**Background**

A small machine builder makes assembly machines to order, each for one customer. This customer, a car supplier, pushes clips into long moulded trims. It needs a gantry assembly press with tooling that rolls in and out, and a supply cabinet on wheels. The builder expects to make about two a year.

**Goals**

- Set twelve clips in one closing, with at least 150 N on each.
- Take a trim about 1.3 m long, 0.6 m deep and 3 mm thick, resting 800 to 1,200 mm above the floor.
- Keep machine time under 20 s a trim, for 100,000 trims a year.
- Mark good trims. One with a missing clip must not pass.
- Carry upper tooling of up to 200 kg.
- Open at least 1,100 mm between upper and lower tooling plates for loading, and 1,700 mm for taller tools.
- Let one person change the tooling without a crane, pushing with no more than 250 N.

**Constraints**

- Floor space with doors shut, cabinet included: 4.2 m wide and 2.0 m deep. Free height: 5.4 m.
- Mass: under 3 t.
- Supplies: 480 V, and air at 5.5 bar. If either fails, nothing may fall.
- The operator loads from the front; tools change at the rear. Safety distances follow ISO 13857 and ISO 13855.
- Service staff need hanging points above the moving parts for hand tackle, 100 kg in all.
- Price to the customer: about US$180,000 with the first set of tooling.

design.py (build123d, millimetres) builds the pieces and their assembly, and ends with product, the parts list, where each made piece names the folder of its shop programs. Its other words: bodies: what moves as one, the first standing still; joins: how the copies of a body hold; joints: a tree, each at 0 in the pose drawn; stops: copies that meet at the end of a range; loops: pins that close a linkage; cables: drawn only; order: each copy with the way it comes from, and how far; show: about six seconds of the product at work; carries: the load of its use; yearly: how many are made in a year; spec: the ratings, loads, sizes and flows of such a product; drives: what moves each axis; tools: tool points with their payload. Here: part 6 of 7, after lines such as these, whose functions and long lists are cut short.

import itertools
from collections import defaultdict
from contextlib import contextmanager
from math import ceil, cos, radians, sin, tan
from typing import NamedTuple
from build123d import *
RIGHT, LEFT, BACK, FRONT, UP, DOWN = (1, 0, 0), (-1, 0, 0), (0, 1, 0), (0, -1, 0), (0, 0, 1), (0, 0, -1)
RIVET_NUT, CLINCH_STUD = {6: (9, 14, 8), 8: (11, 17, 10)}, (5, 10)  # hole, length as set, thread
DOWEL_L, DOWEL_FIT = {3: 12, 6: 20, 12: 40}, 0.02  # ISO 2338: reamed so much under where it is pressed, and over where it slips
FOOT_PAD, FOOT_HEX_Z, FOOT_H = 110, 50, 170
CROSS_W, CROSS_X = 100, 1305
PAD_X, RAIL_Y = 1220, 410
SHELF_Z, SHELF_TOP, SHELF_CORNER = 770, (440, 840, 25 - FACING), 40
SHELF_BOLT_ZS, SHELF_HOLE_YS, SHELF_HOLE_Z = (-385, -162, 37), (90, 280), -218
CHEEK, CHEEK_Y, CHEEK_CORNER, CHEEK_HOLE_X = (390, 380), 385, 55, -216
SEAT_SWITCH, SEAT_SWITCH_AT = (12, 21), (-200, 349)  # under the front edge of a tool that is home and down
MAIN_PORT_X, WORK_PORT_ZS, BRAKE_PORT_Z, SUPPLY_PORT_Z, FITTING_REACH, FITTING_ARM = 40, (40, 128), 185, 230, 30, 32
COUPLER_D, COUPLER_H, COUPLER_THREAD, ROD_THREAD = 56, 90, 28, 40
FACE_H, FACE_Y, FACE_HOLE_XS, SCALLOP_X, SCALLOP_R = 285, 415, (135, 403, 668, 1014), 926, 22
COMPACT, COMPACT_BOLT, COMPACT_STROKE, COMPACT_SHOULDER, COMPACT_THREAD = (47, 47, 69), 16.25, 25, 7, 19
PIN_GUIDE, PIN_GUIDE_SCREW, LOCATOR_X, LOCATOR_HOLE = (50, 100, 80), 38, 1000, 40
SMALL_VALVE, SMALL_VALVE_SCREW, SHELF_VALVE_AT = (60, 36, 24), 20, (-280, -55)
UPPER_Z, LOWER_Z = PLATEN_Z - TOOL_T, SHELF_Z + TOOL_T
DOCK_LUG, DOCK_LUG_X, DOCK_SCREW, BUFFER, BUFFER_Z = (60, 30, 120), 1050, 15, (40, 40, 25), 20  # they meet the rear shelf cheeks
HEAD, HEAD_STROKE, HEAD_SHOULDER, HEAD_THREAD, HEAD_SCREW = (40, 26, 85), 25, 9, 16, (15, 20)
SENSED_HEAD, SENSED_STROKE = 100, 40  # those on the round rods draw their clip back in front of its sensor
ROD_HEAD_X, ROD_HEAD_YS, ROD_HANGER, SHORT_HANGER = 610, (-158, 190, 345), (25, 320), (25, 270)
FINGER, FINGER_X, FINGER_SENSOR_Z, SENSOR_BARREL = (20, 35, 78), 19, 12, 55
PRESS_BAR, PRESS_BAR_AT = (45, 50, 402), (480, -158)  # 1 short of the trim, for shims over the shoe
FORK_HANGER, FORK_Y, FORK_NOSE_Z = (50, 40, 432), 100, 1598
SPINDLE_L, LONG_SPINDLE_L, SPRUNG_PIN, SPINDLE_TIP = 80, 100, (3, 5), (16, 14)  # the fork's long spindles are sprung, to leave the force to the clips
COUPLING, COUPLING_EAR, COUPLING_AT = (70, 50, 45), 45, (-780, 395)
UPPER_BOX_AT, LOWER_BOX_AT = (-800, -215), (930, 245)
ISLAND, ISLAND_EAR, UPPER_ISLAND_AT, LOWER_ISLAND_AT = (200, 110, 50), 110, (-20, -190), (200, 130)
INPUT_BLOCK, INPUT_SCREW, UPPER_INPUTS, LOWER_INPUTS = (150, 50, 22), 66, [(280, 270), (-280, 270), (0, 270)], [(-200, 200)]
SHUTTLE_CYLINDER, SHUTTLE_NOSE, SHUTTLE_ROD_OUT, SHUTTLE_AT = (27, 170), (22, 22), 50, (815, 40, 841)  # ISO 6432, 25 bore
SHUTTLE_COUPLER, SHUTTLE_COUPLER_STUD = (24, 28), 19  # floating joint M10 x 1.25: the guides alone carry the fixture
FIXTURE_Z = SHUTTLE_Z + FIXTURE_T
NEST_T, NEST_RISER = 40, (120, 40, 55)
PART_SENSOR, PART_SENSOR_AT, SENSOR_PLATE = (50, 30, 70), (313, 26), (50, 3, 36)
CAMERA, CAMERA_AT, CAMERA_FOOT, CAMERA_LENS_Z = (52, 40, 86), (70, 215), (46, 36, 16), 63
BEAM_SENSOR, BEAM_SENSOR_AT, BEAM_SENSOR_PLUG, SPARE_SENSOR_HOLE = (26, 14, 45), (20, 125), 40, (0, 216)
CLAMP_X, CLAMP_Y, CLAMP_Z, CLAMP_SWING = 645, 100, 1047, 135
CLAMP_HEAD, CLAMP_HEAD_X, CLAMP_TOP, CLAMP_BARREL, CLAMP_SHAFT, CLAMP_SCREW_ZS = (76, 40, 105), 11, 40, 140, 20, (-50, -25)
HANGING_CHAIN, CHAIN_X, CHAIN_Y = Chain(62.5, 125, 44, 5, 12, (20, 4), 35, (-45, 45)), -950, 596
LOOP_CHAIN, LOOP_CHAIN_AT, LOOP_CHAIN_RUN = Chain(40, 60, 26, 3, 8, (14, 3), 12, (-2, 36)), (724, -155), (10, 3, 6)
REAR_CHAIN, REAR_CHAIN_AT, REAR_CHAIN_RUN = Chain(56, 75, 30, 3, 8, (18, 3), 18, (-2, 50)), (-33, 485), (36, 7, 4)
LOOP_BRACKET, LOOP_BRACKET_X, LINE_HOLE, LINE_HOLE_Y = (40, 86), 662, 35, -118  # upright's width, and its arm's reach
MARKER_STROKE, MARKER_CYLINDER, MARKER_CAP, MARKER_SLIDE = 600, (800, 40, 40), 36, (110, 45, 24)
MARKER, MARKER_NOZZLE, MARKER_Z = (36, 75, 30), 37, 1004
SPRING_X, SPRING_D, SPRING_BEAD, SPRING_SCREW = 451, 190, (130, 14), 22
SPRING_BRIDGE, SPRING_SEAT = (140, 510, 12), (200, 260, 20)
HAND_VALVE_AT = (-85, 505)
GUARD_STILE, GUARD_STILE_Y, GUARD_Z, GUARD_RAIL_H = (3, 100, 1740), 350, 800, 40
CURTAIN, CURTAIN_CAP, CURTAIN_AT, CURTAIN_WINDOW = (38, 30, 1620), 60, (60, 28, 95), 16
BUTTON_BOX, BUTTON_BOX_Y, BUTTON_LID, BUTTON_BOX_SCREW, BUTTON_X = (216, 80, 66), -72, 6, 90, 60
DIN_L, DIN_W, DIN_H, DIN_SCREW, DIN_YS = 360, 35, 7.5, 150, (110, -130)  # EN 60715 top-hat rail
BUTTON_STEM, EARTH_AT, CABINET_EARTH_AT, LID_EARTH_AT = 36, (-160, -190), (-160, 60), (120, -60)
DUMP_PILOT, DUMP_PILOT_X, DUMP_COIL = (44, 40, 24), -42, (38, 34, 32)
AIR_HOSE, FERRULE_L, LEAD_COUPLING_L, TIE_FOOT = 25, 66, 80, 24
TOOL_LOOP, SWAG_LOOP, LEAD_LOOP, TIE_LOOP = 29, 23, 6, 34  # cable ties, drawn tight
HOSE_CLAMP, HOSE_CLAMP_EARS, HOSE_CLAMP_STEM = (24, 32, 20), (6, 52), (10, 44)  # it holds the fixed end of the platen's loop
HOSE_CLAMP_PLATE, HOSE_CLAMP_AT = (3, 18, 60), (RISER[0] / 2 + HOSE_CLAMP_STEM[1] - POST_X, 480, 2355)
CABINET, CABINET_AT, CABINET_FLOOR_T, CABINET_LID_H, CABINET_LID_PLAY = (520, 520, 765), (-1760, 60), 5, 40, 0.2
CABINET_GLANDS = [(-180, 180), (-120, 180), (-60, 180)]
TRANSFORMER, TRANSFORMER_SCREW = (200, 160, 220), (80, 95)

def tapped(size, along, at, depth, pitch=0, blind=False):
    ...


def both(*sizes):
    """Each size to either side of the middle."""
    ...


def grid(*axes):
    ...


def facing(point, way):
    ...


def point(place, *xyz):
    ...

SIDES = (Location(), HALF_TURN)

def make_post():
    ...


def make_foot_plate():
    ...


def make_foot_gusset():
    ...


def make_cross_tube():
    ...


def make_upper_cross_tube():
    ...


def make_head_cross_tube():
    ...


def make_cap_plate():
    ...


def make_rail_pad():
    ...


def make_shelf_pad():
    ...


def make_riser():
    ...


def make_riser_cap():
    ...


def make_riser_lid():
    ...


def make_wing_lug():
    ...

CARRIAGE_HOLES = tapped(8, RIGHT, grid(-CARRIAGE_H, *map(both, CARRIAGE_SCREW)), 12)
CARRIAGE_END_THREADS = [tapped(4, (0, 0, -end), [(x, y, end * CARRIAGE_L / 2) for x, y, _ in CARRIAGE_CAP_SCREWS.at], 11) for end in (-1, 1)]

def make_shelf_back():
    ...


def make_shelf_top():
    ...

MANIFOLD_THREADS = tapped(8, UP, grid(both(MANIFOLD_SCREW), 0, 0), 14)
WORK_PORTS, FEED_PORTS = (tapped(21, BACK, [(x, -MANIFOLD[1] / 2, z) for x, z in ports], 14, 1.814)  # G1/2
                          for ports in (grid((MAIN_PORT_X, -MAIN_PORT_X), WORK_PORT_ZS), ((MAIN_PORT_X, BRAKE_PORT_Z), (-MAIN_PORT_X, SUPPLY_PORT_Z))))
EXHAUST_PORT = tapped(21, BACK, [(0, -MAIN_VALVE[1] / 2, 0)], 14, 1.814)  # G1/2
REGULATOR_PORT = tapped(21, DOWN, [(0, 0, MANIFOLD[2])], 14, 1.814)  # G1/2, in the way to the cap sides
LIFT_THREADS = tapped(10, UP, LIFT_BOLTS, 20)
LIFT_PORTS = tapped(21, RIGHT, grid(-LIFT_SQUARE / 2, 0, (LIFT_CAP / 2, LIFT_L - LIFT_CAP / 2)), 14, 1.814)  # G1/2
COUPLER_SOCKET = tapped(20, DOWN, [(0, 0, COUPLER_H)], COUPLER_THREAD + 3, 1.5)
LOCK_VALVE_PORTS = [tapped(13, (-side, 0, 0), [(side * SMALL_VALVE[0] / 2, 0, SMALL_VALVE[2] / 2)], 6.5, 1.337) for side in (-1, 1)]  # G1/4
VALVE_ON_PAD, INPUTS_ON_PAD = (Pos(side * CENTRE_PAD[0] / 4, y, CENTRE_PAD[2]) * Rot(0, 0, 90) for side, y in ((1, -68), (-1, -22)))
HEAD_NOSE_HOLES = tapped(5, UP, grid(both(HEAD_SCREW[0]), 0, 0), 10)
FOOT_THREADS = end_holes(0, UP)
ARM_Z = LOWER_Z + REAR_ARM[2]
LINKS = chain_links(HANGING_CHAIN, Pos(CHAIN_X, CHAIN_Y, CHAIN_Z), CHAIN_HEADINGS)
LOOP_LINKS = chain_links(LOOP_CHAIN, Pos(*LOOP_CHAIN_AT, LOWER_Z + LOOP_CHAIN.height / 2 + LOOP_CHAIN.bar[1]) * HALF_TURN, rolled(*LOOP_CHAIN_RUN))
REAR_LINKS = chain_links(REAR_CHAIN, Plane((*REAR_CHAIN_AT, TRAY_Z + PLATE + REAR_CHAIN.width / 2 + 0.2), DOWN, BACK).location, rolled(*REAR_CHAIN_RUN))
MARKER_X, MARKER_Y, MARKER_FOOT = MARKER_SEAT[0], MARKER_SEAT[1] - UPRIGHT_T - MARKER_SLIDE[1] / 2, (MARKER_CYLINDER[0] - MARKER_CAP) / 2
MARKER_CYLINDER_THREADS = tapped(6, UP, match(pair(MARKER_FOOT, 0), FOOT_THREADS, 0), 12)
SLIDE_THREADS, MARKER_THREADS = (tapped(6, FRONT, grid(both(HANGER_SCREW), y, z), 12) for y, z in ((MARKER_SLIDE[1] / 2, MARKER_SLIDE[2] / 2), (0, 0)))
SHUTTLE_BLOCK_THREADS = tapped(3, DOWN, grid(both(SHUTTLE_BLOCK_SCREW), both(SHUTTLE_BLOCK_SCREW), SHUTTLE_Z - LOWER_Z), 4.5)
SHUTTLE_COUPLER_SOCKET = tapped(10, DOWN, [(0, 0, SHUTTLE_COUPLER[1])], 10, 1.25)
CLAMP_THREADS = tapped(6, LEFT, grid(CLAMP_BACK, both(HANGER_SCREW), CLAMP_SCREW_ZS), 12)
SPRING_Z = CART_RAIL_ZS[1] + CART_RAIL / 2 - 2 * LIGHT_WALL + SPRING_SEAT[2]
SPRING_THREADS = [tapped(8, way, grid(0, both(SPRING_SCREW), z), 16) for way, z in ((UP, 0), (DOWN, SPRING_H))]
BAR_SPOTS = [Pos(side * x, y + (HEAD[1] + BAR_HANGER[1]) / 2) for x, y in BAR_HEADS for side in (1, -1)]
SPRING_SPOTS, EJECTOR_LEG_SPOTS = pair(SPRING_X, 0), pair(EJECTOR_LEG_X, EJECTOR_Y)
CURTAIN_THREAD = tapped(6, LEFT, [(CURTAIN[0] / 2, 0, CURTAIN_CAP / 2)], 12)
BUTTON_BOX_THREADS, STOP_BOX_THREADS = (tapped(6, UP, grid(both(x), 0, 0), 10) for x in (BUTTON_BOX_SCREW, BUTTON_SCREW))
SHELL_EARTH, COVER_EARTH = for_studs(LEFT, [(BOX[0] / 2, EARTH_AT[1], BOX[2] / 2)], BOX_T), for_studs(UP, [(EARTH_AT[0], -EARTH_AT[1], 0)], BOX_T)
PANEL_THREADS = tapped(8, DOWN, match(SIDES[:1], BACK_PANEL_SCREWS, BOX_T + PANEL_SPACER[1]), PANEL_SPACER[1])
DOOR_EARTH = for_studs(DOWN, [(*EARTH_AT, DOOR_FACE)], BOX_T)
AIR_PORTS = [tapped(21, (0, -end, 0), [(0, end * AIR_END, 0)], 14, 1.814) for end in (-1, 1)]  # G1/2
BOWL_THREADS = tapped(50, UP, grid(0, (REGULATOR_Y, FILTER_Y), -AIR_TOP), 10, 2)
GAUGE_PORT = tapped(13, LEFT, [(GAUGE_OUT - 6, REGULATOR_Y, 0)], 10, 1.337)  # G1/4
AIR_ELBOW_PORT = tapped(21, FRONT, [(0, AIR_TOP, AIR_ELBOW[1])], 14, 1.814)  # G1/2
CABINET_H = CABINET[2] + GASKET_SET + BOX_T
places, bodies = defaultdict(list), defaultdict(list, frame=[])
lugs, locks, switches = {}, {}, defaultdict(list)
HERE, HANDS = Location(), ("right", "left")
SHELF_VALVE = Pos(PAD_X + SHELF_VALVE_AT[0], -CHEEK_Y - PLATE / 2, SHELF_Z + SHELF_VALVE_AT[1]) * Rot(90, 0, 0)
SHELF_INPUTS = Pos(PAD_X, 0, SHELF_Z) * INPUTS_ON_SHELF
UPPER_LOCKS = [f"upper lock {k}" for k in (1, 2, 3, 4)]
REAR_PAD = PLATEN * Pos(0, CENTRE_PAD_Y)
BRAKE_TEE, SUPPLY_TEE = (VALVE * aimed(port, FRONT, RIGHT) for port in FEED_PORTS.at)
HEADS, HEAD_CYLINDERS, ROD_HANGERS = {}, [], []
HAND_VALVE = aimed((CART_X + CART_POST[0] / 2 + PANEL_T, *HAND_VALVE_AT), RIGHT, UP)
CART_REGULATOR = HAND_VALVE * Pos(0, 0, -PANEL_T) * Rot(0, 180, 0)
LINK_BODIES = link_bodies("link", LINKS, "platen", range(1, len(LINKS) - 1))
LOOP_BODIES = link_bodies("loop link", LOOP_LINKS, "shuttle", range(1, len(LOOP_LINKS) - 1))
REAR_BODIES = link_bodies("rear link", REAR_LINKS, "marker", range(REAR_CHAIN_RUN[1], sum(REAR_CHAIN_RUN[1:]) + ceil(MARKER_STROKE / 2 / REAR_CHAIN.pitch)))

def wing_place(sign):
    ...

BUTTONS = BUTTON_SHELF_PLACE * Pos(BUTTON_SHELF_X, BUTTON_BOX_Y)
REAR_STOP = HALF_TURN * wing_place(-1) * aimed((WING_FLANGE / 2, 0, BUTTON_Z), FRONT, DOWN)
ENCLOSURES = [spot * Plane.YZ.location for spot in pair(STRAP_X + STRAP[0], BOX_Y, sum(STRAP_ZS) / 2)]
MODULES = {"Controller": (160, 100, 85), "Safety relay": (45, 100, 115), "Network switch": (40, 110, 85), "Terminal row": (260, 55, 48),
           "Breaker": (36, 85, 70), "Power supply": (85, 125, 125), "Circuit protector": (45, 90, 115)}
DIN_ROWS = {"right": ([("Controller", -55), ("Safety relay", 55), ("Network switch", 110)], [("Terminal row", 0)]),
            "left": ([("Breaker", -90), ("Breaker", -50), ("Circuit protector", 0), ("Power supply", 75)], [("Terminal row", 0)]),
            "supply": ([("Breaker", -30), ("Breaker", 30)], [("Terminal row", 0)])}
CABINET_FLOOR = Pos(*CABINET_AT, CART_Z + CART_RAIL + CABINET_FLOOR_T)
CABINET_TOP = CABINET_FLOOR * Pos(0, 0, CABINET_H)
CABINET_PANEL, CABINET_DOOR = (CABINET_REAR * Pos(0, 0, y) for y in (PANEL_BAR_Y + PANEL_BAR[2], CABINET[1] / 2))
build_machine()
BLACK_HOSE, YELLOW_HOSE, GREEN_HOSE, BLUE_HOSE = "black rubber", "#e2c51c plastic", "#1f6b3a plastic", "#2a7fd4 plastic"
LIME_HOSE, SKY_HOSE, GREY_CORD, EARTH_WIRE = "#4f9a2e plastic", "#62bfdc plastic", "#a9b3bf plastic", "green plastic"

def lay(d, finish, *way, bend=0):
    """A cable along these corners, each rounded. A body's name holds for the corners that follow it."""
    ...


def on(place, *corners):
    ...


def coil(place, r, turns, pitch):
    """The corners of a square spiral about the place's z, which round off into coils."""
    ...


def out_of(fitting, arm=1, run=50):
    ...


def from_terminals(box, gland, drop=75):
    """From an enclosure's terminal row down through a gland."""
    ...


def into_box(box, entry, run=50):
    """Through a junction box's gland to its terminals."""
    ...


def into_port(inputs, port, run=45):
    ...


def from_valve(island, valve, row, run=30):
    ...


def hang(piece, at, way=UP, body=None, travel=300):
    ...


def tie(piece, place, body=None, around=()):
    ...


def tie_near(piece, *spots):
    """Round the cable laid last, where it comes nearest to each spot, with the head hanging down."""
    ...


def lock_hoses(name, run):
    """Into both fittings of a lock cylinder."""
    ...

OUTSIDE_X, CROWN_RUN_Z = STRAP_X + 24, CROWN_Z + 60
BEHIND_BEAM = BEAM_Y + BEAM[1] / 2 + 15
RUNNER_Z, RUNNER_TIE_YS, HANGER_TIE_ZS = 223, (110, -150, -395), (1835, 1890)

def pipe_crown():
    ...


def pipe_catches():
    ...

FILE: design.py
def wire_frame():
    right, left = ENCLOSURES
    for sign, gland in ((-1, 8), (1, 1)):
        lay(6, YELLOW_HOSE, *from_terminals(right, gland, 60), (1418 + 4 * sign, -440, 1000), *on(BUTTONS, (3 * sign, 130, 24), (3 * sign, 0, 24), (sign * (BUTTON_X - 11), 0, 44)))
    lay(6, YELLOW_HOSE, *from_terminals(right, 10, 50), (1400, 680, 1035), (1400, 680, 680), *on(REAR_STOP, (0, 115, 24), (0, 25, 24), (0, 11, 44)))
    lay(6, BLACK_HOSE, *from_terminals(right, 3, 50), *on(places["Dump coil"][0], *[(0, 0, DUMP_COIL[2] + z) for z in (35, 0)]))
    for sign, hand, side, box, seat in zip((1, -1), HANDS, SIDES, ENCLOSURES, places["Seat switch"]):
        runner = sign * (CROSS_X - CROSS_W / 2 - 16)
        for end, gland in ((-1, 3 - sign), (1, 3 + sign)):
            curtain = SIDES[end > 0] * wing_place(-end * sign) * Pos(end * sign * CURTAIN_AT[0], *CURTAIN_AT[1:])
            top, *loop = [Vector(sign * x, end * y, z) for x, y, z in ((1300, 595, 300), (1300, 555, 135), (1300, 505, 135), (1285, 540, 275))]  # between the gussets
            middle, run = 0.4 * top + 0.6 * loop[0], (loop[0] - top).normalized()
            socket, plug = (middle + run * along for along in both(LEAD_COUPLING_L / 2))
            lay(6, YELLOW_HOSE, *from_terminals(box, gland), (sign * 1410, 290 + 5 * end, 1005), (sign * 1390, 290 + 5 * end, 290), (runner, 290 + 5 * end, 280),
                *grid(runner, (290 + 25 * end, *RUNNER_TIE_YS * (end < 0), end * 420), RUNNER_Z), (runner, end * 570, 310), top, socket, bend=24)
            lay(6, YELLOW_HOSE, *on(curtain, (0, 0, -CURTAIN_CAP), (0, 0, -CURTAIN_CAP - 50)), *loop[::-1], plug, bend=24)
            hang("Lead coupling", middle, run, travel=100)
        for y in RUNNER_TIE_YS:
            tie("Lead tie", facing((runner, y, RUNNER_Z), BACK))
        valve, inputs = side * SHELF_VALVE, side * SHELF_INPUTS
        for k, fitting in enumerate(lock_hoses(f"{hand} lower lock", 90)):
            through = on(side * Pos(PAD_X + CHEEK_HOLE_X + 8 * k, -CHEEK_Y, SHELF_Z + SHELF_HOLE_Z), (0, -25, 20), (60, 60, -10))
            lay(6, BLACK_HOSE, *on(valve, (18 + 7 * k, -SMALL_VALVE[1] / 2, 12), (18 + 7 * k, -60, 12)), *through, *fitting, bend=50)
        for switch, port in zip(switches[f"{hand} lower lock"], (4, 2)):
            lay(4, YELLOW_HOSE, *on(switch, (-3, 0, 0), (-3, 0, -150)), *into_port(inputs, port))
        lay(4, YELLOW_HOSE, *on(seat, (0, 0, 46), (0, 0, 80)), point(side * Pos(LOCATOR_X, 0), 150, -sign * 200, 650), *into_port(inputs, 3 + 3 * sign))
        inside = on(side, (1300, -280, 552), (1030, -280, 552), (1010, -420, 580))
        lay(6, BLACK_HOSE, *from_terminals(box, 10 + 2 * sign), (sign * 1410, 130, 1005), (sign * 1410, 130, 552), (sign * 1340, 130, 552), *inside,
            *on(valve, (10, -60, 12), (10, -SMALL_VALVE[1] / 2, 12)))
        lay(6, YELLOW_HOSE, *from_terminals(box, 10 + sign), (sign * 1410, 120, 1005), (sign * 1410, 120, 540), (sign * 1340, 120, 540),
            *on(side, (1290, -90, 540), (1170, -90, 540)), *on(inputs, (0, 70, 12), (0, INPUT_BLOCK[1] / 2, 12)))
        lay(6, EARTH_WIRE, *from_terminals(box, 10 + 3 * sign), (sign * 1410, 260, 1005), (sign * 1410, 260, GUARD_Z - 6), (sign * 1290, 260, GUARD_Z - 6),
            *on(lugs[f"{hand} frame"], (0, 140, 3.5), (0, 22, 3.5)))
        beam = [(sign * 280, 300, 3495), *[(sign * x, BEHIND_BEAM + 8, z) for x, z in ((350, 3495), (440, 3365), (OUTSIDE_X + 10, 3365))]]
        lay(6, BLACK_HOSE, *out_of(SUPPLY_TEE * Pos(0, 0, FITTING_REACH), sign, 180), *beam, (sign * OUTSIDE_X, 320, 3280), (sign * OUTSIDE_X, 320, 620), (sign * OUTSIDE_X, 250, 560),
            (sign * 1330, 200, 560), *inside, *on(valve, (75, 0, 12), (55, 0, 12)))
    over = [(OUTSIDE_X, 470, 1020), (OUTSIDE_X, 470, 3300)]
    lay(12, GREY_CORD, *from_terminals(right, 5, 60), *over, *[(-x, y, z) for x, y, z in reversed(over)], *from_terminals(left, 1, 60)[::-1])


def terminal(piece, k, end, x=0, run=40):
    """Out of the upper (1) or lower (-1) terminals of a module on its rail."""
    return on(places[piece][k], *[(x, end * (MODULES[piece][1] / 2 + y), 16) for y in (0, run)])


def behind(piece, run=40):
    return on(places[piece][0], (0, 0, -BUTTON_STEM), (0, 0, -BUTTON_STEM - run))

def wire_panels():
    for piece, k, row, x in (("Controller", 0, 0, -55), ("Safety relay", 0, 0, 55), ("Network switch", 0, 0, 110),
                             ("Breaker", 0, 1, -90), ("Breaker", 1, 1, -50), ("Circuit protector", 0, 1, 0), ("Power supply", 0, 1, 75)):
        lay(8, GREY_CORD, *terminal(piece, k, -1), *terminal("Terminal row", row, 1, x)[::-1])
    for start, end in ((("Controller", 0, 1, 50), ("Safety relay", 0, 1)), (("Controller", 0, 1, 20, 60), ("Network switch", 0, 1, 0, 55)),
                       (("Breaker", 1, 1, 0, 85), ("Power supply", 0, 1, 20, 65)), (("Power supply", 0, 1, -15), ("Circuit protector", 0, 1, 0, 57))):
        lay(6, GREY_CORD, *terminal(*start), *terminal(*end)[::-1])
    lay(6, GREY_CORD, *behind("Reset button"), point(ENCLOSURES[0], -120, 20, 60), *terminal("Safety relay", 0, -1, -12)[::-1])
    for box, port, end in zip(ENCLOSURES, places["Service port"], (("Network switch", 0, -1, -12), ("Terminal row", 1, 1, 20))):
        lay(6, GREY_CORD, *on(port, (0, 0, -25), (0, 0, -70)), point(box, 0, -20, 108), *terminal(*end)[::-1])
    lay(8, BLACK_HOSE, *behind("Main switch"), *terminal("Terminal row", 1, 1, -120)[::-1])
    lay(8, BLACK_HOSE, *behind("Main switch"), point(ENCLOSURES[1], -170, 190, 60), *terminal("Breaker", 0, 1)[::-1])
    lay(10, BLACK_HOSE, *terminal("Terminal row", 2, 1, 75), point(CABINET_PANEL, 150, 100, 60), *behind("Isolator", 70)[::-1])
    lay(10, BLACK_HOSE, *behind("Isolator", 70), *terminal("Breaker", 3, 1, run=50)[::-1])
    lay(10, BLACK_HOSE, *terminal("Breaker", 2, -1), *terminal("Terminal row", 2, 1, -30)[::-1])
    for k, end, x in ((3, -1, 30), (2, 1, -30)):
        y = DIN_YS[0] + 90 * end
        lay(10, BLACK_HOSE, *terminal("Breaker", k, end, run=47), *on(CABINET_PANEL, (7.5 * x, y, 26), (7.5 * x, y, -50)),
            *on(CABINET_FLOOR, (-x, 80, TRANSFORMER[2] - 12.5), (-x, 15, TRANSFORMER[2] - 12.5)), bend=30)
    bonds = [(f"{name} {part}", row, 1, x) for row, name in enumerate(DIN_ROWS) for part, x in (("panel", -126), ("cover", -108), ("shell", 126)) if f"{name} {part}" in lugs]
    for row, hand in enumerate(HANDS):
        lay(4, EARTH_WIRE, *terminal("Terminal row", row, 1, -108), point(ENCLOSURES[row], -170, 60, 170), f"{hand} door",
            *on(lugs[f"{hand} door"], (0, 125, 28), (0, 55, 28), (0, 30, 3.5), (0, 22, 3.5)))
    for name, *way in [*bonds, ("cabinet", 2, -1, 126), ("cabinet lid", 2, 1, -90, 400)]:
        lay(4, EARTH_WIRE, *terminal("Terminal row", *way), *on(lugs[name], (0, 125, 28), (0, 55, 28), (0, 30, 3.5), (0, 22, 3.5)))


def wire_cabinet():
    for k, (x, y) in enumerate(CABINET_GLANDS):
        inside = terminal("Terminal row", 2, 1, 100 - 45 * k) + on(CABINET_FLOOR, (x, 228, 420), (x, 228, 610), (x, y, 700), (x, y, CABINET_H + 26), (x, y, CABINET_H + 102))
        if k:
            spare = coil(CABINET_TOP * Pos(-90, -70, 8 + 26 * (k - 1)) * Rot(0, 0, 180), 130, 2, 13)
            lay(12, GREY_CORD, *inside, *spare, point(CABINET_TOP, -240, -110, 150), *from_terminals(ENCLOSURES[1], 4 + k, 60)[::-1], bend=130)
        else:
            plug = (CABINET_AT[0], CABINET_AT[1] + 480, 31)
            lay(12, BLACK_HOSE, *inside, point(CABINET_TOP, x, 340, 90), (CABINET_AT[0] + x, plug[1], plug[2]), plug)
            hang("Mains plug", plug, LEFT)


def wire_platen():
    plug, valve, inputs = places["Tool plug"][0], REAR_PAD * VALVE_ON_PAD, REAR_PAD * INPUTS_ON_PAD

    def swag(dx):
        """Down to the clamp on the left rear riser, from which it hangs in a loop, and up into the tool plug."""
        held = on(Pos(HOSE_CLAMP_AT), *grid((-1 if dx else 1) * HOSE_CLAMP[0] / 4, 0, (40, -40)))
        return [(dx - 640, 480, 3220), *held, (dx - 1200, 660, 1600), "platen", (dx - 1090, 540, 1800), (dx - 1060, 530, 2010),
                *on(plug, *[(2 * dx + 15, -1.5 * COUPLING[1] - run, 25) for run in (60 - dx, 0)])]

    lay(12, BLACK_HOSE, *from_terminals(ENCLOSURES[0], 6, 60), (OUTSIDE_X, 455, 1020), (OUTSIDE_X, 455, 3283), (-600, 455, 3283), *swag(0))
    lay(12, BLACK_HOSE, *out_of(SUPPLY_TEE, -1, 150), (-300, 495, 3490), (-400, 495, 3300), (-615, 495, 3300), *swag(-15))
    for finish, x, z, end in ((YELLOW_HOSE, -FACE_HOLE_XS[0], 15, on(inputs, (0, 60, 12), (0, INPUT_BLOCK[1] / 2, 12))),
                              (BLACK_HOSE, FACE_HOLE_XS[0], 32, on(valve, (100, 0, 12), (55, 0, 12)))):
        lay(6, finish, "platen", *on(plug, *[(COUPLING[0] / 2 + run, -COUPLING[1], z) for run in (0, 40)]), (-680, 470, 2130 - z), (x, 470, 2130 - z), (x, 470, 2200), (x, 370, 2200), *end)
    lay(4, YELLOW_HOSE, "platen", *on(valve, (0, -SMALL_VALVE[1] / 2, 12), (0, -45, 12), (0, -45, 105)), *into_port(inputs, 0, 75))
    for n, name in enumerate(UPPER_LOCKS):
        for k, fitting in enumerate(lock_hoses(name, 75)):
            x, y, _ = fitting[1]
            lay(6, BLACK_HOSE, "platen", *on(valve, *[(10 * k - 5, 8 * n - 12, up) for up in (SMALL_VALVE[2], 125)]), (0.86 * x, y, 2205), *fitting)
        for k, switch in enumerate(switches[name]):
            lay(4, YELLOW_HOSE, "platen", *on(switch, (-3, 0, 0), (-3, 0, 25 * k - 50), (-3, 140 * k - 70, 25 * k - 50)), *into_port(inputs, (2, 4, 3, 5)[n], 80))


def wire_upper_tool():
    box, island, inputs = places["Junction box"][0], places["Valve island"][0], places["Input block"][-4:-1]
    power, air = (on(places["Tool socket"][0], (x, COUPLING[1] / 2, 25), (x, 100, 25)) for x in (15, -15))
    lay(12, BLACK_HOSE, "platen", *power, *into_box(box, 1))
    lay(12, BLACK_HOSE, "platen", *air, (-660, -100, 2015), *on(island, (-200, -30, 14), (-ISLAND[0] / 2, -30, 14)))
    for finish, dy in ((YELLOW_HOSE, -8), (GREEN_HOSE, 7), (LIME_HOSE, 0)):
        gland = [(x, y + dy / 2.5, z + abs(dy) / 1.5 - 3.5) for x, y, z in into_box(box, 0, 40)[::-1]]
        swag = [(x, dy - 285, z - dy / 2) for x, z in ((-560, 2000), (-350, 1995), (-240, 1910), (-140, 1930))]
        lay(6, finish, "platen", *gland, *swag, *on(island, (-150, 40 - dy, 14), (-ISLAND[0] / 2, 40 - dy, 14)), bend=80)
    tie_near("Swag tie", (-520, -285, 2000), (-375, -285, 1995), (-270, -285, 1935))
    for block_, x in zip(inputs, (246, -381, -181)):
        spare = coil(Pos(x, 170, 1900) * Rot(0, -90, 0) * Rot(0, 45, 0), 30, 3.25, 7)
        lay(6, YELLOW_HOSE, "platen", *on(island, (x / 6, -ISLAND[1] / 2, 14), (x / 6, -110, 14)), *spare, *on(block_, (0, 60, 120), (0, 60, 12), (0, INPUT_BLOCK[1] / 2, 12)))
    for k, (head, length) in enumerate(HEAD_CYLINDERS):
        x, y, _ = point(head)
        sign, rank, fork = (1 if x > 0 else -1), k // 2, abs(x) < FORK_HANGER[0]
        for row, finish in ((-1, LIME_HOSE), (1, YELLOW_HOSE)):
            start = from_valve(island, 6 + rank if sign > 0 else 5 - rank, row)
            fitting, level = point(head, 11 * row, 0, length + 14), 1985 + 5 * rank
            if fork:
                run = [(3 * sign, 74 + 2 * row, 1945), (3 * sign, 74 + 2 * row, 1830), (fitting[0], 74 + 2 * row, 1775), (*fitting[:2], 1735)]
            else:
                run = [(sign * 170, -260 + 3 * row, level), (fitting[0], -260 + 3 * row, level), (*fitting[:2], level)]
            lay(4, finish, "platen", *start, *run, fitting, bend=30)
        switch, block_ = switches["heads"][k], inputs[2 if fork else sign < 0]
        aside = (-10, -26 * sign) if fork else (-3, 36) if k >= len(BAR_SPOTS) else (-14, -36 * sign)
        sag = HEAD[2] - length - 20
        rise = on(switch, (-3, 0, 0), (-3, 0, sag), (*aside, sag), (*aside, 1930 - switch.position.Z))
        if fork:
            behind = rise[-1][1]
            rise[-1:] = [(rise[-1][0], behind, 1725), (3 * sign, behind, 1830), (3 * sign, behind, 1930)]
        lay(4, YELLOW_HOSE, "platen", *rise, (rise[-1][0], UPPER_INPUTS[0][1], 1930), *into_port(block_, 6 * (k % 2) if fork else rank))
    for sensor, port in zip(places["Shoe sensor"], (7, 1)):
        x, y, z = point(sensor, 0, 0, 70)
        face = PRESS_BAR_AT[1] - PRESS_BAR[1] / 2 - 2.2
        lay(4, GREY_CORD, "platen", point(sensor, 0, 0, 46), (x, y, z), (x, y, z + 50), (x, face, z + 110), (x, face, 1945), (0.7 * x, face, 1945), (0.2 * x, 100, 1925),
            *into_port(inputs[2], port, 75), bend=30)
    for k, sensor in enumerate(places["Clip sensor"]):
        x, y, z = point(sensor, 0, 0, 80)
        sign = 1 if x > 0 else -1
        beside = sign * (ROD_HEAD_X + ROD_HANGER[0] / 2 + 2.2)
        for height in HANGER_TIE_ZS:
            tie("Tool tie", facing((sign * (ROD_HEAD_X + (TOOL_LOOP - ROD_HANGER[0]) / 2), y, height), UP), "platen", ROD_HANGERS[k:k + 1])
        lay(4, GREY_CORD, "platen", point(sensor, 0, 0, 46), (x, y, z), (x, y, z + 110), *grid(beside, y, (z + 110, *HANGER_TIE_ZS, 1925)), (sign * 630, 270, 1925),
            *into_port(inputs[sign < 0], (2, 6, 7)[k // 2]), bend=30)


def through_chain(chain, links, carriers, x, way=1):
    """From pin to pin, x off the chain's middle: from its fixed end (1) or toward it (-1)."""
    return [item for link, body in list(zip(links, carriers))[::way] for item in (body, point(link, x, chain.pitch, 0))]


def wire_marker(box, island):
    marker, cylinder = places["Marker"][0], places["Marker cylinder"][0]
    lead = [*into_box(box, 0, 20)[::-1], (795, LOWER_BOX_AT[1], 915), (850, 330, 915), (820, 515, ARM_Z + 3), (150, 515, ARM_Z + 3)]
    for x, start in ((20, lead), (10, [*from_valve(island, 5, 1), (180, 490, 690), (150, 490, 880)])):
        way = through_chain(REAR_CHAIN, REAR_LINKS, REAR_BODIES, x)[:2 * REAR_BODIES.index("marker") + 2]
        lay(6, BLACK_HOSE, "cart", *start, point(REAR_LINKS[0], x, -70, 0), *way, point(REAR_LINKS[-1], x, 90, 0), *on(marker, (62, -2 * x, 0), (MARKER[0] / 2, -2 * x, 0)))
    for row, x, finish in zip((-1, 1), both(MARKER_FOOT), (LIME_HOSE, YELLOW_HOSE)):
        lay(6, finish, "cart", *from_valve(island, 6, row), (210, 480 + 4 * row, 690), *on(cylinder, (x - 80, -80, -40), (x - 60, -80, 20), (x, -80, 20), (x, -MARKER_CYLINDER[1] / 2 - 14, 20)))
    lay(4, YELLOW_HOSE, "cart", *on(cylinder, (MARKER_FOOT - 90, -MARKER_CYLINDER[1] / 2, 28), (MARKER_FOOT - 90, -90, 28)), *into_box(box, 2, 70))


def wire_shuttle(box, island, inputs):
    cylinder, (hole_x, _) = places["Shuttle cylinder"][0], LOOP_CHAIN_AT

    def under_plate(dx, dy):
        return [(300 + dx, -140 + dy, 690), (hole_x - 90, -140 + dy, 700 - dx), (hole_x + dx, LINE_HOLE_Y + dy, 700 - dx)]

    def round_the_loop(lane):
        """Up through the lower plate, round the loop chain, and back along the fixture."""
        dx, z = 6.2 * (lane - 2), FIXTURE_Z + 4 + 7 * lane
        return [*under_plate(dx, 0), (hole_x + dx, LINE_HOLE_Y, point(LOOP_LINKS[0])[2]), *through_chain(LOOP_CHAIN, LOOP_LINKS, LOOP_BODIES, -1.4 * dx),
                point(LOOP_LINKS[-1], -1.4 * dx, 105, 0), (hole_x + dx, -125, z + 25), (607, -50, z), (607, 165, z)], z

    for row, finish, z in ((-1, LIME_HOSE, -12), (1, YELLOW_HOSE, 12 - SHUTTLE_CYLINDER[1])):
        out = [(hole_x + 4 * row, LINE_HOLE_Y + 9, 812 - 4 * row), (880, LINE_HOLE_Y + 50, 812 - 4 * row)]
        lay(6, finish, "cart", *from_valve(island, 9, row), *under_plate(4 * row, 9), *out, *on(cylinder, (75, 0, z), (SHUTTLE_CYLINDER[0], 0, z)), bend=20)
    lay(4, YELLOW_HOSE, "cart", *on(cylinder, (SHUTTLE_CYLINDER[0] / 2, 0, -40), (45, 0, -40)), (870, 130, 900), (790, LOWER_BOX_AT[1], 900), *into_box(box, 0, 20))
    for k, (sign, clamp, beam, part) in enumerate(zip((1, -1), places["Clamp body"], places["Beam sensor"], places["Part sensor"])):
        x = point(clamp, CLAMP_HEAD_X, 0)[0]
        for row, finish, lane, port in ((-1, LIME_HOSE, 4 - k, 865), (1, YELLOW_HOSE, k, 930)):
            way, z = round_the_loop(lane)
            across = [(607, 266, z), (x, 266, z)] * k
            lay(6, finish, "cart", *from_valve(island, 11 - k, row), *way, *across, (x, 185, port), (x, CLAMP_Y + CLAMP_HEAD[1] / 2 - 2, port), bend=20)
        floor = FIXTURE_Z + 3
        lay(4, YELLOW_HOSE, "shuttle", *grid(sign * 680, (CLAMP_Y + CLAMP_HEAD[1] / 2, 150), 995), *grid(sign * 676, (150, 274), floor), (sign * 130 - 200, 250, floor), *into_port(inputs, 7 - 6 * k))
        lay(4, YELLOW_HOSE, "shuttle", *on(beam, (0, 0, -BEAM_SENSOR_PLUG), (0, 0, -100)), (sign * 660, -55, floor), (sign * 250, -40, floor), (sign * 250, 140, floor), *into_port(inputs, 5 - 2 * k))
        lay(4, YELLOW_HOSE, "shuttle", *on(part, (0, PART_SENSOR[1] / 2, 20), (0, 130, 4)), (sign * 60 - 200, 160, floor), *into_port(inputs, 6 - 6 * k))
    way, z = round_the_loop(2)
    lay(6, YELLOW_HOSE, "cart", *on(island, (60, ISLAND[1] / 2, 14), (60, 130, 14)), *way, (607, 266, z), *on(inputs, (0, 66, 12), (0, INPUT_BLOCK[1] / 2, 12)), bend=20)
    lay(4, YELLOW_HOSE, "shuttle", *on(places["Camera"][0], *[(-x, 0, CAMERA[2] / 2) for x in (CAMERA[0] / 2 + 18, 120)]), *into_port(inputs, 4))


def wire_lower_tool():
    (upper_box, box), (upper_island, island), inputs = places["Junction box"], places["Valve island"], places["Input block"][-1]
    top_y = point(LINKS[-1])[1]

    def down_the_chain(x):
        return [*through_chain(HANGING_CHAIN, LINKS, LINK_BODIES, x, -1)[2:], point(LINKS[0], x, -45, 0)]

    lay(10, GREY_CORD, "platen", *into_box(upper_box, 2)[::-1], *grid((-780, CHAIN_X + 55, CHAIN_X + 20), top_y, 2026), *down_the_chain(20),
        (-850, 640, 900), (-820, 500, ARM_Z + 5), (LOWER_BOX_AT[0] + 45, 500, ARM_Z + 5), *into_box(box, 1, 70))
    lay(10, BLUE_HOSE, "platen", *on(upper_island, (-ISLAND[0] / 2, -45, 14), (-170, -45, 14)), (-670, -70, 2025), (-700, top_y + 12, 2025), (CHAIN_X, top_y, 2025),
        *down_the_chain(0), (-920, 640, 860), (-800, 500, 740), (-500, 440, 740), *on(island, (-200, -35, 14), (-ISLAND[0] / 2, -35, 14)))
    lay(6, YELLOW_HOSE, "cart", *into_box(box, 2)[::-1], (850, 470, 825), (740, 460, 740), (450, 360, 745), *on(island, (200, -35, 14), (ISLAND[0] / 2, -35, 14)))
    wire_marker(box, island)
    wire_shuttle(box, island, inputs)
    for row, z in zip((-1, 1), (-10, 10 - COMPACT[2])):
        lay(6, LIME_HOSE, "cart", *from_valve(island, 3, row, 60), *on(places["Compact cylinder"][-1], (110, 0, z), (COMPACT[0] / 2 + 16, 0, z)))
    spiral = coil(Pos(800, -150, LOWER_Z + 46) * Rot(90, 0, 0), 40, 12, 10)
    plug = (870, -325, LOWER_Z + 12)
    lay(8, SKY_HOSE, "cart", *on(HAND_VALVE, (-8, SMALL_VALVE[1] / 2, 12), (-8, 90, 12)), (740, -420, 720), (780, -400, 815), *spiral[::-1],
        (930, -110, 801), (1000, -200, 850), (990, *plug[1:]), plug, bend=40)
    hang("Cart plug", plug, RIGHT, "cart")
    over = SPRING_Z + 7 - HAND_VALVE_AT[1]
    lay(6, BLACK_HOSE, "cart", *on(HAND_VALVE, (8, SMALL_VALVE[1] / 2, 12), (8, over + 15, 12)), *on(CART_REGULATOR, (90, over + 15, 70), (90, 0, 70), (90, 0, 12), (SMALL_VALVE[0] / 2, 0, 12)))
    for k, spot in enumerate(SPRING_SPOTS):
        y = SPRING_SEAT[1] / 2 + 20 + 8 * k
        lay(6, BLACK_HOSE, "cart", *on(CART_REGULATOR, *[(-x, 8 * k - 4, 12) for x in (SMALL_VALVE[0] / 2, 100)]), (538, y, HAND_VALVE_AT[1]), (538, y, SPRING_Z + 7),
            *on(Pos(spot.position) * Pos(0, 0, SPRING_Z + 7), (0, y, 0), (0, SPRING_BEAD[0] / 2, 0)))


def hang_spare_leads():
    """Plugs for tools that bring no chain of their own."""
    for k, finish in enumerate((YELLOW_HOSE, GREY_CORD)):
        plug, y = (1150 + 18 * k, -455, 480), -455 - 8 * k
        lay(7, finish, *from_terminals(ENCLOSURES[0], 7 + 2 * k, 50), (1400, -505, 990), (1350, -501, 835 + 8 * k), (1235, -501, 835 + 8 * k), (1138, y, 820), (1136, y, 600), (*plug[:2], 530), plug, bend=70)
        hang("Lead plug", plug)


pipe_crown()
pipe_catches()
wire_frame()
wire_panels()
wire_cabinet()
wire_platen()
wire_upper_tool()
wire_lower_tool()
hang_spare_leads()

# ---------------------------------------------------------------- parts list
def threads(*tables):
    return [{"male": False, "d": h.d, "pitch": h.pitch, "from": p, "to": tuple(Vector(p) + Vector(h.along) * h.depth)} for h in tables for p in h.at]


def stud(d, pitch, start, end):
    return [{"male": True, "d": d, "pitch": pitch, "from": (0, 0, start), "to": (0, 0, end)}]


def earth_stud(seat):
    return [{**thread, "male": True} for thread in threads(tapped(CLINCH_STUD[0], seat.along, seat.at, CLINCH_STUD[1]))]


def made(material, finish, *names):
    return {name: {"folder": name.lower().replace(" ", "_"), "material": material, "finish": finish} for name in names}


def bought(name, material, finish, grams, threaded=()):
    return {"bought": name, "material": material, "finish": finish, "grams": grams, **({"threads": threaded} if threaded else {})}


STEEL, SHEET, ALUMINIUM = "mild steel S235", "steel DC01", "aluminium 6061-T6"
WHITE, ORANGE, YELLOW, BLUE, GREY = "white paint", "#ee7205 paint", "#e6c619 plastic", "#1565e0 plastic", "#8d979e plastic"
STANDARDS = {"Cap screw": "ISO4762", "Button screw": "ISO7380", "Flat screw": "ISO10642", "Tapping screw": "TAPPING", "Threaded rod": "ROD",
             "Clinch stud": "STUD", "Nut": "ISO4032", "Thin nut": "ISO4035", "Lock nut": "ISO10511", "Hex bolt": "ISO4017", "Dowel": "ISO2338", "Washer": "ISO7089"}
CARRIAGE = "ball carriage size 35, long, with end caps and wipers"
LIFT = "pneumatic cylinder ISO 15552, 100 x 1300, cushioned, rod lengthened for its rod lock"
VALVE_NAME = "5/3 solenoid valve G1/2, 24 V 4 W, with spool switch, on a sub-base with pilot checks"
COMPACT_NAME = "compact pneumatic cylinder ISO 21287, 32 x 25"
HEAD_NAME, SENSED_HEAD_NAME = (f"non-rotating pneumatic cylinder 20 x {stroke}" for stroke in (HEAD_STROKE, SENSED_STROKE))
LONG_HEAD_NAME, LONG_SPINDLE_NAME = f"{HEAD_NAME}, long rod bearing", "sprung spindle M6 x 100 with rubber tip, 5 of travel, 6 N at most"
SHUTTLE_NAME = "pneumatic cylinder ISO 6432, 25 x 100, cushioned, with switches"
MARKER_NAME, PART_SENSOR_NAME = "rodless pneumatic cylinder 25 x 600, cushioned, with switches", "twin plunger part sensor 24 V"
CLAMP_NAME = "pneumatic toggle clamp cylinder, 40 bore, 135 degrees, with switches"
CURTAIN_NAME = "safety light curtain type 4, 14 mm resolution, 1620 mm, 24 V 5 W"
AIR_NAME = "air preparation unit G1/2, 10 bar: lock-out valve, filter, regulator, soft-start dump valve, pressure switch"
SPINDLE_NAME, JUNCTION_NAME = "clamp spindle M6 x 80 with rubber tip", "junction box 160 x 120 x 95 with terminals"
CAMERA_NAME, DUCT_NAME, STATION_NAME = "vision sensor 24 V 3 W", "slotted wire duct 40 x 90 with cover", "push-button station, two holes, with lid"
URETHANE_CASTER, PHENOLIC_CASTER = (f"heavy swivel castor 100 x 50 with wheel brake and swivel lock, {wheel}" for wheel in ("urethane, 350 kg", "phenolic, 300 kg"))
STOP_STATION_NAME, GASKET_NAME = "push-button station, one hole, with lid", "self-adhesive closed-cell EPDM foam strip 15 x 6"
ENCLOSURE_NAME = "wall enclosure 500 x 620 x 250, IP54, with hinged door and quarter-turn latch"
CABINET_CASTER = "swivel castor 100 x 50, phenolic, 150 kg"
COUPLING_NAME = "latching multi-coupling for 24 V, earth, fieldbus and air, self-sealing, with a branch on its plug"

pieces = {
    **made(STEEL, WHITE, "Post", "Foot plate", "Foot gusset", "Cross tube", "Upper cross tube", "Head cross tube", "Cap plate", "Rail pad", "Shelf pad",
           "Riser", "Riser cap", "Riser lid", "Wing lug", "Shelf back", "Shelf top", "Shelf cheek", "Shelf web", "Shelf toe",
           "Crown plate", "Crown beam", "Beam cap", "Beam pad", "Fork tube", "Crown tie", "Bridge web", "Bridge floor", "Bar hanger web", "Crown bar",
           "Valve shelf", "Cylinder plate", "Cart post", "Cart long rail", "Cart short rail", "Fork pocket", "Caster plate", "Spring bridge",
           "Guard stile", "Guard rail", "Wing stile", "Right wing", "Left wing", "Button pad", "Button shelf", "Strap", "Cover lug", "Dolly tube", "Cabinet floor"),
    **made(SHEET, WHITE, "Cart front panel", "Cart end panel", "Enclosure cover", "Cabinet half", "Cabinet lid"),
    **made(STEEL, ORANGE, "Platen face", "Platen end", "Platen side pad", "Platen centre pad", "Platen rib", "Lift lug"),
    **made(ALUMINIUM, "aluminium", "Upper tool plate", "Lower tool plate", "Fixture plate", "Inner key", "Outer key", "Bar hanger", "Press bar", "Fork hanger",
           "Head foot", "Sensor finger", "Chain bracket", "Chain post", "Nest riser", "Clamp stand", "Clamp arm",
           "Ejector leg", "Ejector plate", "Cart leg", "Spring seat", "Curtain spacer"),
    **made(ALUMINIUM, "#c8501e paint", "Edge strip"),
    **made(ALUMINIUM, "black paint", "Ejector head"),
    **made("acetal (POM)", "black plastic", "Cart guide", "Wing nest", "Side nest", "Clamp nest", "Horn nest", "Front nest", "Centre nest", "Anvil", "Guide pin"),
    **made("acetal (POM)", "white plastic", "Press shoe"),
    **made("steel C45", "blackened steel", "Lock block", "Pin guide", "Leg pin"),
    **made("steel C45", "nickel", "Upper stop post", "Lower stop post"),
    **made("alloy steel 42CrMo4", "steel", "Lock stud", "Shot pin", "Locating pin", "Post cone", "Long blade", "Short blade"),
    **made("stainless steel 304", "stainless steel", "Rod hanger", "Short hanger", "Fork bar", "Ejector rod", "Carriage shim"),
    **made("brass C360", "brass", "Wear block", "Leg stop"),
    **made("galvanised steel DX51D", "zinc steel", "Back panel"),
    **made(STEEL, WHITE, "Catch plate", "Guard sill", "Panel bar"),
    **made(SHEET, WHITE, "Window collar", "Cabinet back"),
    **made(ALUMINIUM, "aluminium", "Dock lug", "Front bar", "Shuttle mount", "Shuttle lug", "Rear arm", "Chain tray", "Chain anchor", "Chain saddle", "Marker post"),
    **made(STEEL, "#cfcfba paint", "Part stop", "Sensor post", "Loop bracket", "Spindle yoke"),
    **made(STEEL, "black paint", "Chain stand"),
    "Levelling foot": bought("levelling foot M24 x 120, pad 110, yellow zinc", "steel", "brass", 1500, stud(24, 3, FOOT_HEX_Z, FOOT_H)),
    "Rail": bought("linear guide rail size 35 x 1800", "steel", "stainless steel", 11300),
    "Carriage": bought(CARRIAGE, "steel", "blackened steel", 1840, threads(CARRIAGE_HOLES, *CARRIAGE_END_THREADS)),
    "Carriage cap": bought(CARRIAGE, "acetal (POM)", BLUE, 40),
    "Lift cylinder": bought(LIFT, "aluminium", "aluminium", 10800, threads(LIFT_THREADS, LIFT_PORTS)),
    "Lift rod": bought(LIFT, "steel", "chrome", 6800, stud(20, 1.5, 0, ROD_THREAD)),
    "Rod lock": bought("spring-applied rod lock for a 25 rod, 8 kN, with a 24 V 2 W quick-exhaust valve and a lock switch", "aluminium", "black paint", 4800),
    "Floating joint": bought("floating joint M20 x 1.5", "steel", "zinc steel", 1100, threads(COUPLER_SOCKET) + stud(20, 1.5, 0, -COUPLER_THREAD)),
    "Rod nut": {"bought": "ISO4035 M20x1.5"},
    "Reed switch": bought("cylinder reed switch 24 V with slot clip", "PA6", "#f07818 plastic", 10),
    "Valve manifold": bought(VALVE_NAME, "aluminium", WHITE, 3400, threads(MANIFOLD_THREADS, WORK_PORTS, FEED_PORTS, REGULATOR_PORT)),
    "Main valve": bought(VALVE_NAME, "aluminium", "#8d8a78 paint", 900, threads(EXHAUST_PORT)),
    "Valve coil": bought(VALVE_NAME, "copper", "#7a3c1e plastic", 220),
    "Valve elbow": bought("swivel elbow G1/2 with push-in end", "brass", "brass", 190, stud(21, 1.814, 0, -12)),
    "Exhaust silencer": bought("sintered exhaust silencer G1/2", "brass", "brass", 90, stud(21, 1.814, 0, -12)),
    "Stroke regulator": bought("screw-in pressure regulator G1/2 with return flow, set to 2.5 bar", "aluminium", "black paint", 250, stud(21, 1.814, 0, -12)),
    "Hose tee": bought("branch tee G1/2 with push-in ends", "brass", "brass", 220, stud(21, 1.814, 0, -12)),
    "Supply branch": bought("four-way branch G1/2 with push-in ends", "brass", "brass", 380, stud(21, 1.814, 0, -12)),
    "Hose elbow": bought("elbow G1/2 with exhaust throttle", "brass", "brass", 200, stud(21, 1.814, 0, -12)),
    "Compact cylinder": bought(COMPACT_NAME, "aluminium", "aluminium", 270),
    "Compact rod": bought(COMPACT_NAME, "steel", "chrome", 90, stud(10, 1.25, 0, COMPACT_THREAD)),
    "Locator bush": bought("hardened bush DIN 179, 25 x 35 x 20", "steel", "steel", 72),
    "Clearance bush": bought("hardened bush DIN 179, 26 x 35 x 20", "steel", "steel", 66),
    "Slotted bush": bought("hardened slotted locator bush 25 x 35 x 20", "steel", "steel", 68),
    "Ejector bush": bought("sintered bronze bush 16 x 22 x 15", "bronze", "bronze", 18),
    "Lock valve": bought("5/2 solenoid valve G1/4, 24 V 1 W, spring return, with inlet check and push-in outlets", "aluminium", "aluminium", 220, threads(*LOCK_VALVE_PORTS)),
    "Bistable valve": bought("5/2 double-solenoid valve G1/4, 24 V 1 W, detented, with inlet check and push-in outlets", "aluminium", "aluminium", 240, threads(*LOCK_VALVE_PORTS)),
    "Silencer": bought("exhaust silencer G1/4", "brass", "brass", 60, stud(13, 1.337, 0, -5)),
    "Push fitting": bought("push-in fitting G1/4 for a 6 tube", "brass", "brass", 35, stud(13, 1.337, 0, -5)),
    "Hand valve": bought("3/2 hand valve G1/4 with detent and inlet check", "aluminium", "aluminium", 160),
    "Cart regulator": bought("relieving pressure regulator G1/4 with return flow, sealed at 2 bar", "aluminium", "aluminium", 150),
    "Dock buffer": bought("rubber buffer 40 x 40 with an M10 stud", "rubber", "black rubber", 90, stud(10, 1.5, 0, -BUFFER[2])),
    "Seat switch": bought("proximity switch M12 x 1, 24 V, 3 mm on any metal, with plug", "stainless steel", YELLOW, 35, stud(SEAT_SWITCH[0], 1, 0, -SEAT_SWITCH[1])),
    "Head cylinder": bought(HEAD_NAME, "aluminium", "aluminium", 170, threads(HEAD_NOSE_HOLES)),
    "Head rod": bought(HEAD_NAME, "steel", "chrome", 30, stud(6, 1, 0, -HEAD_THREAD)),
    "Long head cylinder": bought(LONG_HEAD_NAME, "aluminium", "aluminium", 250, threads(HEAD_NOSE_HOLES)),
    "Long head rod": bought(LONG_HEAD_NAME, "steel", "chrome", 45, stud(6, 1, 0, -HEAD_THREAD)),
    "Sensed head cylinder": bought(SENSED_HEAD_NAME, "aluminium", "aluminium", 200, threads(HEAD_NOSE_HOLES)),
    "Sensed head rod": bought(SENSED_HEAD_NAME, "steel", "chrome", 36, stud(6, 1, 0, -HEAD_THREAD)),
    "Shoe sensor": bought("proximity switch M8 x 1, 24 V, short, with plug", "stainless steel", YELLOW, 20, stud(8, 1, 0, -NEST_T)),
    "Long spindle": bought(LONG_SPINDLE_NAME, "steel", "zinc steel", 19, stud(6, 1, SPRUNG_PIN[1], LONG_SPINDLE_L)),
    "Long spindle tip": bought(LONG_SPINDLE_NAME, "rubber", "black rubber", 3),
    "Magnet": {"bought": "MAGNET 4x3"},
    "Clip sensor": bought("proximity switch M8 x 1, 24 V, 2.5 mm on steel, with plug", "stainless steel", YELLOW, 25, stud(8, 1, 0, -SENSOR_BARREL)),
    "Spindle": bought(SPINDLE_NAME, "steel", "zinc steel", 15, stud(6, 1, 0, SPINDLE_L)),
    "Spindle tip": bought(SPINDLE_NAME, "rubber", "black rubber", 3),
    "Junction box": bought(JUNCTION_NAME, "aluminium", "#dcdcd2 paint", 900),
    "Junction lid": bought(JUNCTION_NAME, "aluminium", "#dcdcd2 paint", 300),
    "Tool socket": bought(COUPLING_NAME, "aluminium", "#b9bec6 paint", 320),
    "Tool plug": bought(COUPLING_NAME, "aluminium", "#b9bec6 paint", 330),
    "Valve island": bought("valve island, twelve 5/2 valves with exhaust throttles, 24 V 8 W", "aluminium", "#b9bec6 paint", 1800),
    "Input block": bought("fieldbus block, 8 x M12 in or out, 24 V 2 W", "PA6", "black plastic", 300),
    "Wire duct": bought(DUCT_NAME, "PVC", GREY, 100),
    "Duct cover": bought(DUCT_NAME, "PVC", GREY, 35),
    "Chain link": bought("energy chain link 125 x 44, pitch 62.5, bends both ways", "PA6", "black plastic", 75),
    "Chain end": bought("energy chain end link 125 x 44", "PA6", "black plastic", 75),
    "Rear chain link": bought("energy chain link 75 x 30, pitch 56", "PA6", "black plastic", 25),
    "Rear chain end": bought("energy chain end link 75 x 30", "PA6", "black plastic", 25),
    "Loop chain link": bought("energy chain link 60 x 26, pitch 40", "PA6", "black plastic", 16),
    "Loop chain end": bought("energy chain end link 60 x 26", "PA6", "black plastic", 16),
    "Shuttle rail": bought("miniature linear guide rail size 15 x 190", "steel", "stainless steel", 200),
    "Shuttle carriage": bought("miniature ball carriage size 15, long, with wipers", "steel", "stainless steel", 92, threads(SHUTTLE_BLOCK_THREADS)),
    "Shuttle cylinder": bought(SHUTTLE_NAME, "aluminium", "aluminium", 220, stud(SHUTTLE_NOSE[0], 1.5, 0, SHUTTLE_NOSE[1])),
    "Shuttle rod": bought(SHUTTLE_NAME, "steel", "chrome", 130, stud(10, 1.25, SHUTTLE_ROD_OUT - 22, SHUTTLE_ROD_OUT)),
    "Shuttle floating joint": bought("floating joint M10 x 1.25, 1 mm and 5 degrees of play", "steel", "zinc steel", 80,
                                     threads(SHUTTLE_COUPLER_SOCKET) + stud(10, 1.25, 0, -SHUTTLE_COUPLER_STUD)),
    "Shuttle rod nut": {"bought": "ISO4035 M10x1.25"},
    "Marker cylinder": bought(MARKER_NAME, "aluminium", "aluminium", 1900, threads(MARKER_CYLINDER_THREADS)),
    "Marker slide": bought(MARKER_NAME, "aluminium", "black paint", 350, threads(SLIDE_THREADS)),
    "Marker": bought("ink dot marker with cartridge, air-driven, 24 V 2 W", "aluminium", "black paint", 240, threads(MARKER_THREADS)),
    "Beam sensor": bought("photoelectric sensor 24 V", "PA6", "#b9bec6 plastic", 30),

    "Part sensor": bought(PART_SENSOR_NAME, "aluminium", "#e6e4d2 paint", 230, threads(FOOT_THREADS)),
    "Part sensor plate": bought(PART_SENSOR_NAME, "steel", "brass", 45),
    "Camera": bought(CAMERA_NAME, "aluminium", "#ddd8b8 paint", 270),
    "Camera foot": bought(CAMERA_NAME, "aluminium", "brass", 65, threads(FOOT_THREADS)),
    "Camera lens": bought(CAMERA_NAME, "aluminium", "black paint", 50),
    "Clamp body": bought(CLAMP_NAME, "aluminium", "#b4b4a4 paint", 1500, threads(CLAMP_THREADS)),
    "Clamp cover": bought(CLAMP_NAME, "PA6", "black plastic", 60),
    "Clamp boss cap": bought(CLAMP_NAME, "PA6", "black plastic", 25),
    "Clamp lever": bought(CLAMP_NAME, "steel", "blackened steel", 900),
    "Air spring": bought("single convolution air spring 190, 8 bar", "steel", "black rubber", 2400, threads(*SPRING_THREADS)),
    "Urethane caster top": bought(URETHANE_CASTER, "steel", "black paint", 850),
    "Urethane caster": bought(URETHANE_CASTER, "steel", "black paint", 1700),
    "Urethane wheel": bought(URETHANE_CASTER, "PA6", BLUE, 700),
    "Phenolic caster top": bought(PHENOLIC_CASTER, "steel", "black paint", 850),
    "Phenolic caster": bought(PHENOLIC_CASTER, "steel", "black paint", 1700),
    "Phenolic wheel": bought(PHENOLIC_CASTER, "bakelite", "black plastic", 550),
    "Cabinet caster top": bought(CABINET_CASTER, "steel", "black paint", 850),
    "Cabinet caster": bought(CABINET_CASTER, "steel", "black paint", 1250),
    "Cabinet wheel": bought(CABINET_CASTER, "bakelite", "black plastic", 550),
    "Guard mesh": bought("welded wire mesh 51 x 12.7 x 2.5", STEEL, WHITE, 4050),
    "Curtain housing": bought(CURTAIN_NAME, "aluminium", "#e0b400 paint", 2300),
    "Curtain window": bought(CURTAIN_NAME, "acrylic", "black plastic", 60),
    "Curtain cap": bought(CURTAIN_NAME, "zinc", "black paint", 120, threads(CURTAIN_THREAD)),
    "Button box": bought(STATION_NAME, "aluminium", WHITE, 700, threads(BUTTON_BOX_THREADS)),
    "Button lid": bought(STATION_NAME, "aluminium", "#ecd818 paint", 250),
    "Stop box": bought(STOP_STATION_NAME, "aluminium", WHITE, 320, threads(STOP_BOX_THREADS)),
    "Stop lid": bought(STOP_STATION_NAME, "aluminium", "#ecd818 paint", 95),
    "Stop button": bought("emergency stop button 22 mm, 60 head, 2 NC, 24 V", "PA6", "#d81e28 plastic", 110, stud(22, 1, 0, -16)),
    "Start button": bought("optical touch button with guard, 24 V", "PA6", "black plastic", 160, stud(22, 1, 0, -16)),
    "Reset button": bought("push button 22 mm, green, 24 V", "PA6", "#0f4a2a plastic", 50, stud(22, 1, 0, -16)),
    "Main switch": bought("rotary disconnect switch 22 mm, two poles, 120 V 10 A", "PA6 V0", "#d81e28 plastic", 80, stud(22, 1, 0, -16)),
    "Isolator": bought("padlockable rotary isolator 22 mm, two poles, 480 V 16 A, with terminal shrouds", "PA6 V0", "#d81e28 plastic", 120, stud(22, 1, 0, -16)),
    "Enclosure": bought(ENCLOSURE_NAME, SHEET, WHITE, 11500, threads(PANEL_THREADS) + earth_stud(SHELL_EARTH)),
    "Enclosure door": bought(ENCLOSURE_NAME, SHEET, WHITE, 3950, earth_stud(DOOR_EARTH)),
    **{f"Diamond pin {d}x{length}": bought(f"hardened diamond locating pin {d} x {length}", "steel", "steel", round(0.005 * d * d * length, 1)) for d, length in DOWEL_L.items()},
    "Door latch": bought(ENCLOSURE_NAME, "zinc", "black paint", 50),
    "Door gasket": bought(ENCLOSURE_NAME, "foam", "black rubber", 25),
    "Cover gasket": bought(f"{GASKET_NAME}, 1.9 m", "foam", "black rubber", 25),
    "Lid gasket": bought(f"{GASKET_NAME}, 2.1 m", "foam", "black rubber", 27),
    "Hole plug": bought("domed snap-in plug for a 16 hole", "PA6", "white plastic", 2),
    "Button nut": bought("ring nut M22 x 1", "brass", "nickel", 10, threads(tapped(22, UP, [(0, 0, 0)], 5, 1))),
    "Earth lug": bought("earth ring lug M5, toothed", "copper", "zinc steel", 4),
    "Gland": bought("cable gland M20 x 1.5, with the insert for its cable", "PA6", "dark grey plastic", 12, stud(20, 1.5, 0, -10)),
    "Blanking plug": bought("blanking plug M20 x 1.5", "PA6", "dark grey plastic", 5, stud(20, 1.5, 0, -10)),
    "Gland nut": bought("gland lock nut M20 x 1.5", "brass", "nickel", 10, threads(tapped(20, UP, [(0, 0, 0)], 5, 1.5))),
    "Service port": bought("panel programming port, two RJ45 and USB", "zinc", "dark grey paint", 300),
    "DIN rail": bought("DIN rail 35 x 7.5 x 360", "steel", "zinc steel", 120),
    "Controller": bought("programmable controller 24 V 12 W, DIN clip", "PC-ABS V0", "dark grey plastic", 650),
    "Safety relay": bought("configurable safety relay 24 V 5 W, 20 safe inputs, monitored reset, four safe outputs of 6 A, DIN clip", "PC-ABS V0", YELLOW, 320),
    "Network switch": bought("Ethernet switch, five ports, 24 V 3 W, DIN clip", "PC-ABS V0", "black plastic", 260),
    "Terminal row": bought("terminal blocks 2.5 mm2, 48 ways with earth, DIN clip", "PA6 V0", GREY, 420),
    "Breaker": bought("circuit breaker, two poles, 480 V 6 A, curve D, DIN clip", "PA6 V0", "white plastic", 240),
    "Power supply": bought("power supply 120 V to 24 V 10 A, DIN clip", "PC-ABS V0", GREY, 950),
    "Circuit protector": bought("electronic circuit breaker 24 V, four channels set to 2, 2, 2 and 3 A, DIN clip", "PC-ABS V0", GREY, 170),
    "Transformer": bought("control transformer 480 V to 120 V, 2 kVA, with finger-safe terminals", "steel", "dark grey paint", 24000),
    "Air unit": bought(AIR_NAME, "aluminium", "#d5d5c8 paint", 2900, threads(BOWL_THREADS, GAUGE_PORT, *AIR_PORTS)),
    "Lock-out knob": bought(AIR_NAME, "PA6", "#d8381e plastic", 40),
    "Regulator knob": bought(AIR_NAME, "PA6", "black plastic", 40),
    "Filter bowl": bought(AIR_NAME, "aluminium", "#d5d5c8 paint", 260, stud(BOWL_THREADS.d, BOWL_THREADS.pitch, 0, BOWL_THREADS.depth - 1)),
    "Dump coil": bought(AIR_NAME, "copper", "black plastic", 90),
    "Air gauge": bought(AIR_NAME, "steel", "black paint", 70, stud(GAUGE_PORT.d, GAUGE_PORT.pitch, -6, -14)),
    "Gauge bezel": bought(AIR_NAME, "steel", "chrome", 25),
    "Outlet elbow": bought("street elbow G1/2", "brass", "brass", 240, stud(21, 1.814, 0, -12) + threads(AIR_ELBOW_PORT)),
    "Hose ferrule": bought("hose stem G1/2 with crimp ferrule", "brass", "brass", 120, stud(21, 1.814, 0, -12)),
    "Hose sleeve": bought("crimp sleeve for a 25 hose", "brass", "brass", 70),
    "Air coupler": bought("quick-release air plug for a 25 hose", "brass", "brass", 80),
    "Cart plug": bought("quick-release air plug for an 8 hose", "brass", "brass", 40),
    "Lead coupling": bought("moulded M12 plug and socket, keyed", "PVC", "black plastic", 25),
    "Lead tie": bought("cable tie 7.6 x 100", "PA6", "black plastic", 1),
    "Lead plug": bought("moulded M12 plug, keyed", "PVC", YELLOW, 15),
    "Mains plug": bought("industrial plug IEC 60309, 480 V 16 A", "PA6", "#c0281e plastic", 150),
    "Hose tie": bought("cable tie 7.6 x 200 on a self-adhesive base", "PA6", "black plastic", 5),
    "Hose clamp": bought("rubber-lined pipe clamp 24 with stem and weld plate", STEEL, WHITE, 90),
    "Cable tie": bought("cable tie 7.6 x 200", "PA6", "black plastic", 2),
    "Supply tie": bought("cable tie 7.6 x 150", "PA6", "black plastic", 2),
    "Tool tie": bought("cable tie 3.6 x 140", "PA6", "black plastic", 0.5),
    "Swag tie": bought("cable tie 7.6 x 120", "PA6", "black plastic", 2),
    **{f"Rivet nut M{d}": {**bought(f"knurled rivet nut M{d}, small countersunk head", "steel", "zinc steel", d - 2,
                                    threads(tapped(d, UP, [(0, 0, -length)], thread))), "set": True} for d, (_, length, thread) in RIVET_NUT.items()},
    **{name: {"bought": f"{standard} {name.split()[-1]}", "finish": "zinc steel"} for name in places for kind, standard in STANDARDS.items() if name.startswith(kind + " ")},
}
pieces["Nut M24"]["finish"] = "brass"
pieces["Hex bolt M16x35"]["finish"] = WHITE
pieces["Flat screw M6x35"]["finish"] = pieces["Edge strip"]["finish"]
pieces["Button screw M10x85"]["finish"] = pieces["Cap screw M10x12"]["finish"] = pieces["Cap screw M5x40"]["finish"] = "blackened steel"


def copies(name, piece):
    return [place * piece for place in places[name]]


if __name__ == "__main__":
    assembly = Compound(children=[
        *copies("Post", make_post()),  # Post
        *copies("Foot plate", make_foot_plate()),  # Foot plate
        *copies("Foot gusset", make_foot_gusset()),  # Foot gusset
        *copies("Cross tube", make_cross_tube()),  # Cross tube
        *copies("Upper cross tube", make_upper_cross_tube()),  # Upper cross tube
        *copies("Head cross tube", make_head_cross_tube()),  # Head cross tube
        *copies("Cap plate", make_cap_plate()),  # Cap plate
        *copies("Rail pad", make_rail_pad()),  # Rail pad
        *copies("Shelf pad", make_shelf_pad()),  # Shelf pad
        *copies("Riser", make_riser()),  # Riser
        *copies("Riser cap", make_riser_cap()),  # Riser cap
        *copies("Riser lid", make_riser_lid()),  # Riser lid
        *copies("Wing lug", make_wing_lug()),  # Wing lug
        *copies("Shelf back", make_shelf_back()),  # Shelf back
        *copies("Shelf top", make_shelf_top()),  # Shelf top
